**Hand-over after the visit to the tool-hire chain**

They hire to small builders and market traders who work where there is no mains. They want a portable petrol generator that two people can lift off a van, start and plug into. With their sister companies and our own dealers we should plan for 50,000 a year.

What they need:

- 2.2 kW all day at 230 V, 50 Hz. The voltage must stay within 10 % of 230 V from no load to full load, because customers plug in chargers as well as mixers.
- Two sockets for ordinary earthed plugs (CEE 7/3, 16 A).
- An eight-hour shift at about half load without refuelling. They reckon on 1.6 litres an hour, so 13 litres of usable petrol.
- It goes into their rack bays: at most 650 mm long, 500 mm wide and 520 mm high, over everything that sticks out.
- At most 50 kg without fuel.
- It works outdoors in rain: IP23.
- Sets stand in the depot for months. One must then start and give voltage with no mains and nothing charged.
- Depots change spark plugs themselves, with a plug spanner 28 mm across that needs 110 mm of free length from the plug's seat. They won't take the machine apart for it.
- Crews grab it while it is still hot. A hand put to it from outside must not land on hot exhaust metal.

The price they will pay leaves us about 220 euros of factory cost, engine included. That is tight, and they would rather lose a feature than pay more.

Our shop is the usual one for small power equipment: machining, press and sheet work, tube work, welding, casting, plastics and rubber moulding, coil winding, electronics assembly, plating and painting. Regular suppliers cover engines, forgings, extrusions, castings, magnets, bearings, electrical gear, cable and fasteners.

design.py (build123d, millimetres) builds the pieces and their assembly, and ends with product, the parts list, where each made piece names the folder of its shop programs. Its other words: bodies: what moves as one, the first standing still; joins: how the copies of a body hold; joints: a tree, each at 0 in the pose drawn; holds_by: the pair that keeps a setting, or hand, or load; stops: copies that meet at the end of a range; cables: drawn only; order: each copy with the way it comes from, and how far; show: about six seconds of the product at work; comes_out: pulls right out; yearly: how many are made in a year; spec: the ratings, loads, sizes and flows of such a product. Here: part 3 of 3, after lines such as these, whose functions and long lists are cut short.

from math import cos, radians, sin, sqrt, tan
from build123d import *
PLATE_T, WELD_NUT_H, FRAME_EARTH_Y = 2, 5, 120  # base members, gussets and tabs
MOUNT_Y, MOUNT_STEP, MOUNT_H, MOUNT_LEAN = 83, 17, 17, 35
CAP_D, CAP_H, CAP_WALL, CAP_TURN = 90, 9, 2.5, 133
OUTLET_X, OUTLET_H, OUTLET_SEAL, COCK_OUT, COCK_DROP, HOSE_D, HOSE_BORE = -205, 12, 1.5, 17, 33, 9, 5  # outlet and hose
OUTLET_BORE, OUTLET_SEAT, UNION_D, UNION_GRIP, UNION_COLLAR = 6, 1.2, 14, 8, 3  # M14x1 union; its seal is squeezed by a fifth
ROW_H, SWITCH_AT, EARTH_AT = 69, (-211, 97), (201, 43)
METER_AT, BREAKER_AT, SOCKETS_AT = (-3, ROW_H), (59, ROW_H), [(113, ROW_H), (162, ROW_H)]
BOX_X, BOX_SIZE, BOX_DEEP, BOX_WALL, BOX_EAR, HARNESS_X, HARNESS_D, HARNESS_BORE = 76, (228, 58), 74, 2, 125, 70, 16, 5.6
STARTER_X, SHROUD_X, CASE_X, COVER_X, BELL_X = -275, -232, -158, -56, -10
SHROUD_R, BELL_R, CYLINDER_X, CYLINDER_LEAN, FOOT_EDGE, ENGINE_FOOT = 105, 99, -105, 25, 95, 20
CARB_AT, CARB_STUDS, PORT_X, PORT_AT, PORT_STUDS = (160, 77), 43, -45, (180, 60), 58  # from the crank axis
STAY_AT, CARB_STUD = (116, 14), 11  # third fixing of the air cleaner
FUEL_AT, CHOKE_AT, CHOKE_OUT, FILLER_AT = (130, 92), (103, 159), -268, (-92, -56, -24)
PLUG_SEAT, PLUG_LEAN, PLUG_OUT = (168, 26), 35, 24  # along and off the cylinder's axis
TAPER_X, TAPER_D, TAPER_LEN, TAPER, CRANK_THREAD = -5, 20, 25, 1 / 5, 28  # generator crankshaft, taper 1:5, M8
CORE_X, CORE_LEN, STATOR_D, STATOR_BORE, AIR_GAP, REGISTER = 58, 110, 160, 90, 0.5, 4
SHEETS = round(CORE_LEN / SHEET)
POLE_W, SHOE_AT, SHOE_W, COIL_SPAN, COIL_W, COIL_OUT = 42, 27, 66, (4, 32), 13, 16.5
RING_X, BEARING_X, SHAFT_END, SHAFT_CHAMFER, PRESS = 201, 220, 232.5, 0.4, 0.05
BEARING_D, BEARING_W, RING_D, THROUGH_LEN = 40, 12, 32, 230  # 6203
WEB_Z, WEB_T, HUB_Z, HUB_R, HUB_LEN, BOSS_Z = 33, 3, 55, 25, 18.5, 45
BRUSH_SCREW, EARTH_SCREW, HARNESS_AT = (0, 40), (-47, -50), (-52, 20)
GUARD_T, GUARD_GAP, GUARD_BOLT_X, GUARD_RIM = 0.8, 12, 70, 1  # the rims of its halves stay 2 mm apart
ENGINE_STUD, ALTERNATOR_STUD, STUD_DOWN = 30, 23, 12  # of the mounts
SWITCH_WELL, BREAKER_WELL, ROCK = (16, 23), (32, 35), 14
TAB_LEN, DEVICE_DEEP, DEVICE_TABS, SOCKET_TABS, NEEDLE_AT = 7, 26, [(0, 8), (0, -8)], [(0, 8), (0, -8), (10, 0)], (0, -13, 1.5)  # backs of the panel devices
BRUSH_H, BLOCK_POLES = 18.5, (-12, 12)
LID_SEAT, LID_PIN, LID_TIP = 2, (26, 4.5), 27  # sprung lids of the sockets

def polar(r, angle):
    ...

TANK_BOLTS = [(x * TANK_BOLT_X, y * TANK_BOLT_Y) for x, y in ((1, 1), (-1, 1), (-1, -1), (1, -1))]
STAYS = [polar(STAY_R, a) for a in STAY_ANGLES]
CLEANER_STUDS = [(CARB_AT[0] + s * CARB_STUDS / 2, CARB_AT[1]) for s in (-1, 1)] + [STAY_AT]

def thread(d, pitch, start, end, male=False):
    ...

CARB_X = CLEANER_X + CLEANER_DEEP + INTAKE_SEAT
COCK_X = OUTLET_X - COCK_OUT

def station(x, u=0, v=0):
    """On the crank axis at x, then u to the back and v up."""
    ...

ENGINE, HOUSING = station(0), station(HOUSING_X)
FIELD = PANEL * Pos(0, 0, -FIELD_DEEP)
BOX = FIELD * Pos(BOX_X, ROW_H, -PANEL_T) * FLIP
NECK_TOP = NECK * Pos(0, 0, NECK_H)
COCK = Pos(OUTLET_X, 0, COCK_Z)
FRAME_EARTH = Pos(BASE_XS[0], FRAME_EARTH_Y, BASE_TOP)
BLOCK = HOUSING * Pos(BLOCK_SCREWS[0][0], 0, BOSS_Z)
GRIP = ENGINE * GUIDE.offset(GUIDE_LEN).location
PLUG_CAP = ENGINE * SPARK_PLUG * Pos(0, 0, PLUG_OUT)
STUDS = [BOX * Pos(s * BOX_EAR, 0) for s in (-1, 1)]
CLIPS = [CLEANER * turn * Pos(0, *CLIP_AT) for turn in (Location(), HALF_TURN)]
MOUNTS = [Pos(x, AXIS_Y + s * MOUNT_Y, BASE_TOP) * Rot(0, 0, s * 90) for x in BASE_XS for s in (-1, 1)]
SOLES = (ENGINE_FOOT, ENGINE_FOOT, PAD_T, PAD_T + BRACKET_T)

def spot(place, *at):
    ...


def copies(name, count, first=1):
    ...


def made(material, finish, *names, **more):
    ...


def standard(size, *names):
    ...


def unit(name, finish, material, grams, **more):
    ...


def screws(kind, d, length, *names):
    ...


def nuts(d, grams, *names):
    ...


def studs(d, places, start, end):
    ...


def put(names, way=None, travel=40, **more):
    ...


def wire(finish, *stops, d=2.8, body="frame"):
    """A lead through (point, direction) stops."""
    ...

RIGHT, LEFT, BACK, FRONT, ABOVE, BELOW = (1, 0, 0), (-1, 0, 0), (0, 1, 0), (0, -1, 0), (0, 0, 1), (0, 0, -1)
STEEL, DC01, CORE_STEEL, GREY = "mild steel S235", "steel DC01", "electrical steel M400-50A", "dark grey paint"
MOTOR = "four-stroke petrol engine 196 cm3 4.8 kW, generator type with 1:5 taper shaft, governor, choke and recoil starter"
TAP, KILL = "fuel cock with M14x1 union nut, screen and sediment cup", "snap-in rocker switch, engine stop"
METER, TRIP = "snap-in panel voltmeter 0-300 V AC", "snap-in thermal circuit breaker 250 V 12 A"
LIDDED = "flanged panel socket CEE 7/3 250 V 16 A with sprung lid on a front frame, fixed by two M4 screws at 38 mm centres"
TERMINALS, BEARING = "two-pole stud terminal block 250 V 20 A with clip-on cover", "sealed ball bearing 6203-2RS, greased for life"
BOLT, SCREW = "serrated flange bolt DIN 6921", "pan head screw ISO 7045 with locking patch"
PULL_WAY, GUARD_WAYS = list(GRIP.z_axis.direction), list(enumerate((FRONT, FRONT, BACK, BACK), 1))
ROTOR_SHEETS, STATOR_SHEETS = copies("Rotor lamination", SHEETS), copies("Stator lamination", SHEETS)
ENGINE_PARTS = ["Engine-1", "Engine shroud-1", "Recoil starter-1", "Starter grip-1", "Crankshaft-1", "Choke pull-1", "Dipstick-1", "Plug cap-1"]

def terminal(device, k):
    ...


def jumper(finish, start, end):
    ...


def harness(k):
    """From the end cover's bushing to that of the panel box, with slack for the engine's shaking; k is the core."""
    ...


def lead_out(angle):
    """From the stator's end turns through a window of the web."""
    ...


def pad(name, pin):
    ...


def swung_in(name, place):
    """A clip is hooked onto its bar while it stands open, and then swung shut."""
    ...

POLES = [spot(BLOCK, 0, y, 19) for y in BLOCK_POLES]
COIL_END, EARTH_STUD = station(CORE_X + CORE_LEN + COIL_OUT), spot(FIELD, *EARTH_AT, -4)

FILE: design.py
CABLES = [
    *[wire(colour, *lead_out(a), (spot(BLOCK, -13, y, 15), BACK), (pole, BACK)) for colour, a, y, pole in zip(("brown", "white"), (190, 170), BLOCK_POLES, POLES)],
    wire("brown", (POLES[0], FRONT), (spot(BLOCK, -15, BLOCK_POLES[0], 25), RIGHT), *harness(0), (terminal(BREAKER_AT, 0), FRONT)),
    wire("white", (POLES[1], FRONT), (spot(BLOCK, -15, BLOCK_POLES[1], 25), RIGHT), *harness(1), (terminal(SOCKETS_AT[1], 1), FRONT)),
    wire("green", (spot(HOUSING, *EARTH_SCREW, BOSS_Z + 3), RIGHT), *harness(2)[:2], (EARTH_STUD, FRONT)),
    wire("green", (EARTH_STUD, BACK), (spot(BOX, BOX_EAR, 20, BOX_DEEP + 8), (-1, 1, 0)), harness(2)[2], (terminal(SOCKETS_AT[1], 2), FRONT)),
    wire("green", (spot(MOUNTS[1], 6, 0, MOUNT_H + ENGINE_FOOT + 1), BACK), (spot(MOUNTS[1], 55, 0, 45), BACK), (spot(FRAME_EARTH, 0, -5, 1), BACK), d=3.5),  # earth strap across a mount
    *[jumper(colour, terminal(a, i), terminal(b, k)) for colour, a, i, b, k in (
        ("brown", BREAKER_AT, 0, METER_AT, 0), ("white", SOCKETS_AT[0], 1, METER_AT, 1), ("brown", BREAKER_AT, 1, SOCKETS_AT[0], 0),
        ("brown", SOCKETS_AT[0], 0, SOCKETS_AT[1], 0), ("white", SOCKETS_AT[0], 1, SOCKETS_AT[1], 1), ("green", SOCKETS_AT[0], 2, SOCKETS_AT[1], 2))],
    *[wire(colour, *lead_out(a + 3 * pin), (spot(HOUSING, *polar(62, a + 3 * pin), 72), BACK), (pad(name, pin), LEFT), d=1.8)
      for colour, name, a in (("blue", "J1", 278), ("yellow", "J2", 73)) for pin in (1, 2)],
    *[wire(colour, (pad("J3", pin), RIGHT), (spot(HOUSING, 30, 30, 80), FRONT), (spot(HOUSING, 12 - 8 * pin, 30, WEB_Z + WEB_T + BRUSH_H + TAB_LEN - 1), LEFT), d=1.8)
      for colour, pin in (("red", 1), ("white", 2))],
    *[wire("red", (spot(COIL_END, s * 20, 0, 0), RIGHT), (spot(station(RING_X), s * 14, 0, 0), RIGHT), d=1.5, body="rotor") for s in (-1, 1)],
    wire("red", (spot(COIL_END, -COIL_SPAN[0], 24, -6), BACK), (spot(COIL_END, COIL_SPAN[0], 24, -6), BACK), d=1.5, body="rotor"),
    # the stop switch earths the ignition coil, and carries no mains
    *[wire(colour, (terminal(SWITCH_AT, k), BACK), (spot(ENGINE, u, 80, CASE_X + 22), BELOW), d=2) for colour, k, u in (("black", 0, -20), ("green", 1, -30))],
    wire("black", (spot(PLUG_CAP, -26, 0, 29), (0, *polar(1, CYLINDER_LEAN + PLUG_LEAN + 90))), (spot(ENGINE, 50, 98, CASE_X - 2), LEFT), d=6),
    {"d": 4, "finish": "white plastic", "through": [["frame", spot(GRIP, 0, 0, -14), PULL_WAY], ["grip", spot(GRIP, 0, 0, -6), PULL_WAY]]}]

product = {
    "name": "Portable gasoline generator 2.5 kW", "yearly": 50000,
    "pieces": {
        **made(STEEL, GREY, "Hoop", "Side rail", "End rail", "Base member"),
        **made(DC01, GREY, "Gusset", "Panel tab"),
        **made("rubber NR", "black rubber", "Foot"),
        **made(DC01, "#c0281e paint", "Tank top", "Tank bottom", "Neck"),
        **made("PA6", "black plastic", "Cap", "Cap plug"), **made("PA6", "white plastic", "Strainer"),
        **made("rubber NBR", "black rubber", "Cap seal", "Tank pad", "Tank grommet"),
        **made(DC01, "#d9d9d4 paint", "Panel"), **made("ABS V0", "black plastic", "Panel box"),
        **made("steel C45", "steel", "Rotor shaft"), **made("PA6-GF30", "white plastic", "Fan", "Rotor bobbin"),
        **made(CORE_STEEL, "steel", "Stator lamination"),
        **made(DC01, "steel", "Rotor lamination"),  # its field is steady, and its remanence starts the excitation
        **made(DC01, GREY, "Stator wrap", "End cover"), **made("aluminium A380", "aluminium", "Rear housing"),
        **made("PBT-GF30 V0", "black plastic", "Regulator tray"), **made("FR4", "green plastic", "Regulator board"),
        **made(DC01, GREY, "Muffler shell", "Muffler end", "Baffle", "Inner guard", "Muffler guard"),  # in heat-resistant paint
        **made(STEEL, GREY, "Exhaust pipe", "Exhaust flange", "Muffler bracket"),
        **made("PP", "dark grey plastic", "Cleaner housing", "Cleaner cover"), **made("foam", "yellow foam", "Filter element", "Cap foam"),  # open-cell polyester foam, which bears petrol and oil
        **made("stainless spring steel 301", "stainless steel", "Cleaner clip", flexible=True),
        "Engine": unit(MOTOR, "aluminium", "aluminium", 12500, threads=[
            *[thread(6, 1, [*at, CORE_X + REGISTER], [*at, CORE_X + REGISTER - 22]) for at in STAYS],
            *studs(8, [(PORT_AT[0], PORT_AT[1] + s * PORT_STUDS / 2) for s in (-1, 1)], PORT_X, PORT_X + 19), *studs(6, CLEANER_STUDS[:2], CARB_X, CARB_X - CARB_STUD)]),
        "Engine shroud": unit(MOTOR, "#c0281e paint", "steel", 700, threads=studs(6, [STAY_AT], CARB_X, CARB_X - CARB_STUD)),
        "Recoil starter": unit(MOTOR, "#8b9096 paint", "steel", 600),
        "Starter grip": unit(MOTOR, "black plastic", "PA6", 20), "Choke pull": unit(MOTOR, "zinc steel", "steel", 10),
        "Dipstick": unit(MOTOR, "yellow plastic", "PA6", 15), "Plug cap": unit(MOTOR, "black rubber", "bakelite", 30),
        "Crankshaft": unit(MOTOR, "steel", "steel", 170, threads=[thread(8, 1.25, [0, 0, TAPER_X + TAPER_LEN], [0, 0, TAPER_X + TAPER_LEN - CRANK_THREAD])]),

        **{name: unit(f"slanted bonded rubber mount with studs M8x{stud} and M8x{STUD_DOWN}", "black rubber", "steel", 85, threads=[
            *studs(8, [(0, 0)], MOUNT_H, MOUNT_H + stud), *studs(8, [(MOUNT_STEP, 0)], 0, -STUD_DOWN)]) for name, stud in (("Engine mount", ENGINE_STUD), ("Alternator mount", ALTERNATOR_STUD))},
        "Field coil": unit("enamelled copper wire 0.55 mm, 650 turns on slot liners, impregnated with class F varnish", "copper", "copper", 490),  # 33 ohms the pair
        "Stator winding": unit("enamelled copper wire with slot liners, impregnated with class F varnish: main winding 228 turns of 2 x 1.1 mm, 230 V 2500 W, excitation winding 80 V, sensing tap 18 V", "copper", "copper", 2300),
        "Slip rings": unit("two-track slip ring 22 x 32", "copper", "bakelite", 35),
        "Brush holder": unit("brush holder with two sprung carbon brushes", "white plastic", "PBT", 15),
        "Terminal block": unit(TERMINALS, "black plastic", "bakelite", 40), "Terminal cover": unit(TERMINALS, "clear", "PC", 4),
        "Potting": unit("two-part polyurethane potting resin, UL94 V0", "black plastic", "resin", 50),
        "Strainer gauze": unit("nylon filter gauze, 0.25 mm mesh", "white plastic", "PA6", 1),
        "Exhaust gasket": unit("steel-cored graphite exhaust gasket", "grey paint", "steel", 15), "Intake gasket": unit("carburettor gasket NBR 1.25 mm", "black rubber", "rubber NBR", 3),
        "Receptacle": unit("fully insulated flat receptacle 6.3 x 0.8", "black plastic", "PA6", 1),  # a brass contact in a nylon sleeve
        "Engine switch": unit(KILL, "black plastic", "PA6", 12), "Switch rocker": unit(KILL, "red plastic", "PA6", 2),
        "Voltmeter": unit(METER, "#f4f4f0 plastic", "PC", 60), "Needle": unit(METER, "black paint", "aluminium", 0.1),
        "Breaker": unit(TRIP, "black plastic", "PA6", 45), "Breaker rocker": unit(TRIP, "dark grey plastic", "PA6", 2),
        "Socket": unit(LIDDED, "#24508f plastic", "PA6", 45),
        "Socket frame": unit(LIDDED, "#24508f plastic", "PA6", 3), "Socket lid": unit(LIDDED, "#24508f plastic", "PA6", 4),
        "Fuel cock": unit(TAP, "zinc", "zinc", 75), "Cock lever": unit(TAP, "black paint", "zinc", 15),
        "Union nut": unit(TAP, "zinc steel", "steel", 18, threads=[thread(UNION_D, 1, [0, 0, UNION_COLLAR + OUTLET_SEAT + UNION_GRIP], [0, 0, UNION_COLLAR])]),
        "Outlet spigot": unit("weld nipple M14x1", "#c0281e paint", "steel", 14, threads=[thread(UNION_D, 1, [0, 0, OUTLET_H - 2], [0, 0, 0], True)]),
        "Outlet seal": unit("flat seal NBR 6 x 12 x 1.5", "black rubber", "rubber NBR", 0.2),
        "Weld nut": unit("square weld nut DIN 928 M6", GREY, "steel", 3, threads=[thread(6, 1, [0, 0, 0], [0, 0, -WELD_NUT_H])]),
        "Guard post": unit("round weld nut M6, 10 x 12", GREY, "steel", 5, threads=[thread(6, 1, [0, 0, GUARD_GAP], [0, 0, 0])]),
        "Weld stud": unit("weld stud ISO 13918 M4x10", "steel", "steel", 1, threads=[thread(4, 0.7, [0, 0, 0], [0, 0, 10], True)]),
        "Level gauge": unit("push-in float level gauge with NBR seal", "dark grey plastic", "acetal", 40),
        "Fuel hose": unit("fuel hose NBR 5 x 9", "black rubber", "rubber NBR", 8, tube=HOSE_D),
        "Hose clip": unit("spring band hose clip 9", "zinc steel", "spring steel", 1, flexible=True),
        **{n: unit("snap-in strain relief bushing for a 16 mm hole", "black plastic", "PA6", 2) for n in ("Cover bushing", "Box bushing")},
        **{n: unit("spacer sleeve 6.4 x 9 x 8", "zinc steel", "steel", 2) for n in ("Foot spacer", "Tank spacer")},
        "Cleaner spacer": unit("spacer sleeve 6.4 x 9 x 3", "zinc steel", "steel", 1),
        "Through bolt": unit("rotor through bolt M8x230, 8.8", "zinc steel", "steel", 95, threads=[thread(8, 1.25, [0, 0, 0], [0, 0, -THROUGH_LEN], True)]),
        "Tank washer": unit("washer ISO 7093 M6", "zinc steel", "steel", 3), "Lock washer": unit("spring washer DIN 127 M8", "blackened steel", "spring steel", 2),
        "Bearing inner ring": unit(BEARING, "steel", "steel", 20), "Bearing outer ring": unit(BEARING, "steel", "steel", 45),
        **screws(BOLT, 5, 10, "Earth screw"), **screws(BOLT, 6, 10, "Guard bolt"), **screws(BOLT, 6, 16, "Earth bolt", "Frame earth bolt"),
        **screws(BOLT, 6, 20, "Foot bolt", "Tank bolt"), **screws(BOLT, 6, 150, "Stator bolt"), **standard("TAPPING 4.2x13", "Fan screw"),
        **screws(SCREW, 4, 12, "Socket screw"), **screws(SCREW, 5, 10, "Cover screw"), **screws(SCREW, 5, 16, "Block screw"), **screws(SCREW, 5, 25, "Regulator screw"),
        **screws(SCREW, 5, 30, "Brush screw"), **screws(SCREW, 6, 10, "Panel screw"),
        **nuts(6, 3, "Foot nut", "Cleaner nut", "Earth nut", "Frame earth nut"), **nuts(8, 7, "Lower mount nut", "Upper mount nut", "Exhaust nut"),
        **standard("ISO10511 M4", "Box nut", "Socket nut"), **standard("ISO7089 M6", "Earth washer"), **standard("ISO7089 M8", "Rotor washer")},
    "bodies": {
        "frame": ["Hoop-1"],
        "rotor": ["Crankshaft-1", "Rotor shaft-1", *ROTOR_SHEETS, *copies("Rotor bobbin", 2), *copies("Field coil", 2), "Fan-1", *copies("Fan screw", 2),
                  "Slip rings-1", "Bearing inner ring-1", "Rotor washer-1", "Lock washer-1", "Through bolt-1"],
        "grip": ["Starter grip-1"], "choke": ["Choke pull-1"], "lever": ["Cock lever-1"], "rocker": ["Switch rocker-1"],
        "toggle": ["Breaker rocker-1"], "needle": ["Needle-1"], "lid1": ["Socket lid-1"], "lid2": ["Socket lid-2"], "cap": ["Cap-1", "Cap plug-1", "Cap seal-1", "Cap foam-1"]},
    "joins": [
        ["Hoop-1", "Hoop-2", "weld"],  # MIG, as the rest of the frame and the muffler
        *[[f"Side rail-{k}", f"Hoop-{h}", "weld"] for k in (1, 2) for h in (1, 2)],
        *[[f"{name}-{k}", f"Hoop-{k}", "weld"] for name in ("End rail", "Base member") for k in (1, 2)],
        *[[f"Gusset-{k}", f"{name}-{n}", "weld"] for k, side, end in ((1, 2, 2), (2, 2, 1), (3, 1, 1), (4, 1, 2)) for name, n in (("Side rail", side), ("End rail", end))],
        *[[f"Panel tab-{k}", f"Hoop-{(k + 1) // 2}", "weld"] for k in range(1, 5)],
        *[[n, plate, "weld"] for n, plate in zip(copies("Weld nut", 8), copies("Gusset", 4) + copies("Panel tab", 4))],
        ["Tank top-1", "Tank bottom-1", "weld"], ["Neck-1", "Tank top-1", "weld"], ["Outlet spigot-1", "Tank bottom-1", "weld"],  # seam and ring projection welds
        ["Cap plug-1", "Cap-1", "weld"],  # ultrasonic
        ["Cap seal-1", "Cap plug-1", "press"], ["Terminal cover-1", "Terminal block-1", "snap"],
        *[[n, "Muffler shell-1", "weld"] for n in ("Muffler end-1", "Muffler end-2", "Baffle-1", "Muffler bracket-1", *copies("Guard post", 4))],
        *[[f"Exhaust pipe-{k}", f"Muffler end-{k}", "weld"] for k in (1, 2)], ["Exhaust pipe-1", "Exhaust flange-1", "weld"],
        *[[n, "Panel-1", "weld"] for n in copies("Weld stud", len(STUDS))],
        *[[n, "Panel-1", "snap"] for n in ("Engine switch-1", "Voltmeter-1", "Breaker-1")],
        ["Cover bushing-1", "End cover-1", "snap"], ["Box bushing-1", "Panel box-1", "snap"], *[[n, "Engine switch-1", "press"] for n in copies("Receptacle", 2)],
        ["Level gauge-1", "Tank top-1", "snap"], ["Strainer-1", "Tank top-1", "rests"], ["Strainer-1", "Strainer gauze-1", "overmould"],
        *[[coil, bobbin, "tie"] for coil in copies("Field coil", 2) for bobbin in copies("Rotor bobbin", 2)],  # wound over both, then varnished to them and to the core
        *[["Potting-1", n, "glue"] for n in ("Regulator tray-1", "Regulator board-1")],
        *[[a, b, "weld"] for a, b in zip(STATOR_SHEETS, STATOR_SHEETS[1:])],  # TIG seams down the grooves, with the stack clamped on a mandrel
        ["Fuel hose-1", "Fuel cock-1", "press"], ["Fuel hose-1", "Engine-1", "press"],
        *[[n, "Rotor shaft-1", "press"] for n in (*ROTOR_SHEETS, "Slip rings-1", "Bearing inner ring-1")],
        ["Crankshaft-1", "Rotor shaft-1", "press"],  # a taper that the through bolt draws tight
        ["Stator wrap-1", STATOR_SHEETS[SHEETS // 2], "glue"],  # the winding's varnish bonds the wrap to the whole core
        *[[n, "Fuel hose-1", "clamp"] for n in copies("Hose clip", 2)],
        *[[clip, half, "snap"] for clip in copies("Cleaner clip", 2) for half in ("Cleaner housing-1", "Cleaner cover-1")]],
    "joints": [
        {"name": "crank", "type": "hinge", "on": "frame", "moves": "rotor", "at": spot(ENGINE, 0, 0, 0), "axis": RIGHT},
        {"name": "pull", "type": "slide", "on": "frame", "moves": "grip", "at": spot(GRIP, 0, 0, 0), "axis": PULL_WAY, "range": [0, 1200], "comes_out": True,
         "holds_by": "hand"},  # the grip stays on its rope, which turns the crank through the starter's pawls and is rewound by its spring
        {"name": "choke", "type": "slide", "on": "frame", "moves": "choke", "at": spot(ENGINE, *CHOKE_AT, COCK_X), "axis": LEFT, "range": [0, 18], "holds_by": ["Choke pull-1", "Engine-1"]},
        {"name": "cock", "type": "hinge", "on": "frame", "moves": "lever", "at": spot(COCK, -COCK_OUT, 0, 0), "axis": RIGHT, "range": [0, 90], "holds_by": ["Cock lever-1", "Fuel cock-1"]},
        {"name": "switch", "type": "hinge", "on": "frame", "moves": "rocker", "at": spot(FIELD, *SWITCH_AT, 0), "axis": RIGHT, "range": [0, ROCK], "holds_by": ["Switch rocker-1", "Engine switch-1"]},
        {"name": "breaker", "type": "hinge", "on": "frame", "moves": "toggle", "at": spot(FIELD, *BREAKER_AT, 0), "axis": RIGHT, "range": [0, ROCK], "holds_by": ["Breaker rocker-1", "Breaker-1"]},
        {"name": "volts", "type": "hinge", "on": "frame", "moves": "needle", "at": spot(FIELD * Pos(METER_AT), *NEEDLE_AT), "axis": BACK, "range": [0, 80], "holds_by": "load"},
        *[{"name": f"lid{k}", "type": "hinge", "on": "frame", "moves": f"lid{k}", "at": spot(FIELD * Pos(at), 0, *LID_PIN), "axis": LEFT, "range": [0, 100],
           "holds_by": [f"Socket lid-{k}", f"Socket frame-{k}"]} for k, at in enumerate(SOCKETS_AT, 1)],
        {"name": "cap", "type": "hinge", "on": "frame", "moves": "cap", "at": spot(NECK_TOP, 0, 0, 0), "axis": ABOVE, "range": [0, CAP_TURN], "holds_by": ["Cap seal-1", "Neck-1"]}],  # a bayonet, which comes off at its opening stop
    "stops": [{"joint": "cap", "at": a, "between": ["Cap plug-1", "Neck-1"]} for a in (0, CAP_TURN)],
    "cables": CABLES,
    "order": [
        put("Hoop-1"), put("Base member-1", RIGHT, 220), {"group": "right half", "steps": [put("Hoop-2"), put("Base member-2", LEFT, 220)]}, put("@right half", RIGHT),
        put("End rail-1", LEFT), put("End rail-2", RIGHT),
        put("Side rail-1", FRONT), put("Side rail-2", BACK), put(copies("Panel tab", 4), FRONT),
        *[put(f"Gusset-{k}", path=[[0, 0, 4], [-x / 5, -y / 5, 100]]) for k, (x, y) in enumerate(TANK_BOLTS, 1)],
        put(copies("Weld nut", 4), BELOW), put(copies("Weld nut", 8, 5), BACK),  # welded to their plates before these go into the jig
        put(copies("Foot", 4), BELOW), put(copies("Foot spacer", 4), BELOW), put(copies("Foot bolt", 4), ABOVE), put(copies("Foot nut", 4), BELOW),
        put("Frame earth bolt-1", ABOVE), put("Frame earth nut-1", BELOW),
        {"group": "rotor", "steps": [
            put(ROTOR_SHEETS[0]), *[put(n, RIGHT, 10) for n in ROTOR_SHEETS[1:]], put("Rotor shaft-1", LEFT, 180), put("Rotor bobbin-1", LEFT, 70), put("Rotor bobbin-2", RIGHT, 70),
            put(copies("Field coil", 2), in_place="wound"), put("Fan-1", LEFT, 50), put(copies("Fan screw", 2), LEFT, 60), put("Slip rings-1", RIGHT), put(["Bearing inner ring-1", "Bearing outer ring-1"], RIGHT)]},
        {"group": "stator", "steps": [
            put(STATOR_SHEETS[0]), *[put(n, RIGHT, 10) for n in STATOR_SHEETS[1:]], put("Stator wrap-1", RIGHT, 120), put("Stator winding-1", in_place="wound")]},
        {"group": "muffler", "steps": [
            put("Muffler shell-1"), put("Baffle-1", LEFT, 120), put("Muffler end-1", LEFT), put("Muffler end-2", RIGHT), put("Exhaust pipe-1", LEFT, 70),
            put("Exhaust pipe-2", RIGHT, 70), put("Exhaust flange-1", LEFT), put("Muffler bracket-1", (0, -1, -1)),
            *[put(f"Guard post-{k}", way) for k, way in GUARD_WAYS], put("Inner guard-1", FRONT, 110), *[put(f"Guard bolt-{k}", way) for k, way in GUARD_WAYS[:2]]]},
        {"group": "regulator", "steps": [put("Regulator tray-1"), put("Regulator board-1", RIGHT), put("Potting-1", in_place="poured")]},
        {"group": "power unit", "steps": [
            put(ENGINE_PARTS), put("@rotor", RIGHT, 80), put("Rotor washer-1", RIGHT), put("Lock washer-1", RIGHT), put("Through bolt-1", RIGHT, 240),
            put("@stator", RIGHT, 220), put("Rear housing-1", RIGHT, 90), put(copies("Stator bolt", 4), RIGHT, 160),
            put("Brush holder-1", path=[[0, 0, 10], [60, 0, 0]]), put("Brush screw-1", RIGHT), put(["Terminal block-1", "Terminal cover-1"], RIGHT, 50), put("@regulator", RIGHT, 50),
            put([*copies("Block screw", 2), *copies("Regulator screw", 2), "Earth screw-1"], RIGHT, 50),
            put("End cover-1", RIGHT), put("Cover bushing-1", RIGHT), put(copies("Cover screw", 2), RIGHT),
            put("Exhaust gasket-1", RIGHT, 25), put("@muffler", path=[[26, 0, 0], [0, 150, 0]]), put(copies("Exhaust nut", 2), RIGHT, 15),
            put("Muffler guard-1", BACK, 110), put(copies("Guard bolt", 4, 3), BACK),  # it would hide the exhaust nuts
            put("Intake gasket-1", LEFT), put("Cleaner housing-1", LEFT), put(copies("Cleaner spacer", 3), LEFT), put(copies("Cleaner nut", 3), LEFT),
            put("Filter element-1", LEFT), put("Cleaner cover-1", LEFT),
            *map(swung_in, copies("Cleaner clip", 2), CLIPS), put(copies("Engine mount", 2) + copies("Alternator mount", 2), BELOW),
            *[put(f"Upper mount nut-{k}", path=[[0, 0, (ENGINE_STUD if k < 3 else ALTERNATOR_STUD) + 1 - t], [-50, 0, 0] if k == 4 else [0, 65 * (-1) ** k, 0], [0, 0, -100]]) for k, t in enumerate(SOLES, 1)]]},  # the last passes in front of the guard
        put("@power unit", path=[[0, 0, STUD_DOWN + 1], [-600, 0, 0]]), put(copies("Lower mount nut", 4), BELOW),
        {"group": "panel", "steps": [
            put("Panel-1"), put(copies("Weld stud", len(STUDS)), BACK), put(["Engine switch-1", "Switch rocker-1"], FRONT), put(["Voltmeter-1", "Needle-1"], FRONT),
            put(["Breaker-1", "Breaker rocker-1"], FRONT), put(copies("Socket", 2), BACK), put(copies("Socket frame", 2) + copies("Socket lid", 2), FRONT), put(copies("Socket screw", 4), FRONT), put(copies("Socket nut", 4), BACK, 50), put("Earth bolt-1", BACK), put("Earth nut-1", FRONT),
            put("Earth washer-1", FRONT), put("Earth nut-2", FRONT), put("Panel box-1", BACK, 50), put("Box bushing-1", BACK), put(copies("Box nut", 2), BACK, 80), put(copies("Receptacle", 2), BACK)]},
        put("@panel", FRONT, 110), put(copies("Panel screw", 4), FRONT),
        {"group": "tank", "steps": [
            put("Tank bottom-1"), put("Outlet spigot-1", BELOW), put("Tank top-1", ABOVE), put("Neck-1", ABOVE), put("Outlet seal-1", BELOW),
            put(["Fuel cock-1", "Cock lever-1", "Union nut-1"], BELOW), put("Level gauge-1", ABOVE, 100)]},

        put(copies("Tank pad", 4), ABOVE), put("@tank", ABOVE, 220), put(copies("Tank grommet", 4), ABOVE), put(copies("Tank spacer", 4), ABOVE),
        put(copies("Tank washer", 4), ABOVE), put(copies("Tank bolt", 4), ABOVE),
        {"group": "strainer", "steps": [put("Strainer gauze-1"), put("Strainer-1", BELOW, 70)]}, put("@strainer", ABOVE, 80),  # the cage is moulded onto the gauze
        put("Fuel hose-1", in_place="threaded"), put(copies("Hose clip", 2), along="Fuel hose-1"),  # the hose is bent and pushed onto its barbs with the clips on it
        {"group": "cap", "steps": [put("Cap plug-1"), put("Cap seal-1", ABOVE), put("Cap foam-1", ABOVE), put("Cap-1", ABOVE)]},
        put("@cap", ABOVE, turn={"at": spot(NECK_TOP, 0, 0, 0), "axis": ABOVE, "angle": CAP_TURN - 1.5})],
    "show": [
        {"move": {"choke": 18, "switch": ROCK}, "seconds": 0.8}, {"move": {"pull": 600, "crank": 360}, "seconds": 0.8}, {"move": {"pull": 0, "crank": 1080, "volts": 30}, "seconds": 0.8},
        {"move": {"choke": 0, "breaker": ROCK, "crank": 2520, "volts": 61}, "seconds": 1}, {"move": {"crank": 5400}, "seconds": 1.8, "steady": True},
        {"move": {"switch": 0, "cock": 90, "crank": 6120, "volts": 0}, "seconds": 1}],
    "spec": {"size": [585, 450, 463], "grams": 45700, "volts": 230, "watts": 2500, "ip": 23,
             "loads": [{"joint": "crank", "newton_metres": 13}, {"on": "Tank bottom-1", "newtons": 110, "way": BELOW}],
             "hot": {"Muffler shell-1": 350},
             "flows": [{"of": "petrol", "bar": 0.02, "in": spot(COCK, 0, 0, COCK_DROP + OUTLET_H - 2), "out": spot(ENGINE, FUEL_AT[0], FUEL_AT[1] + 6, COCK_X),
                        "open": {"cock": 0}, "shut": {"cock": 90}, "bore": 4}]}}
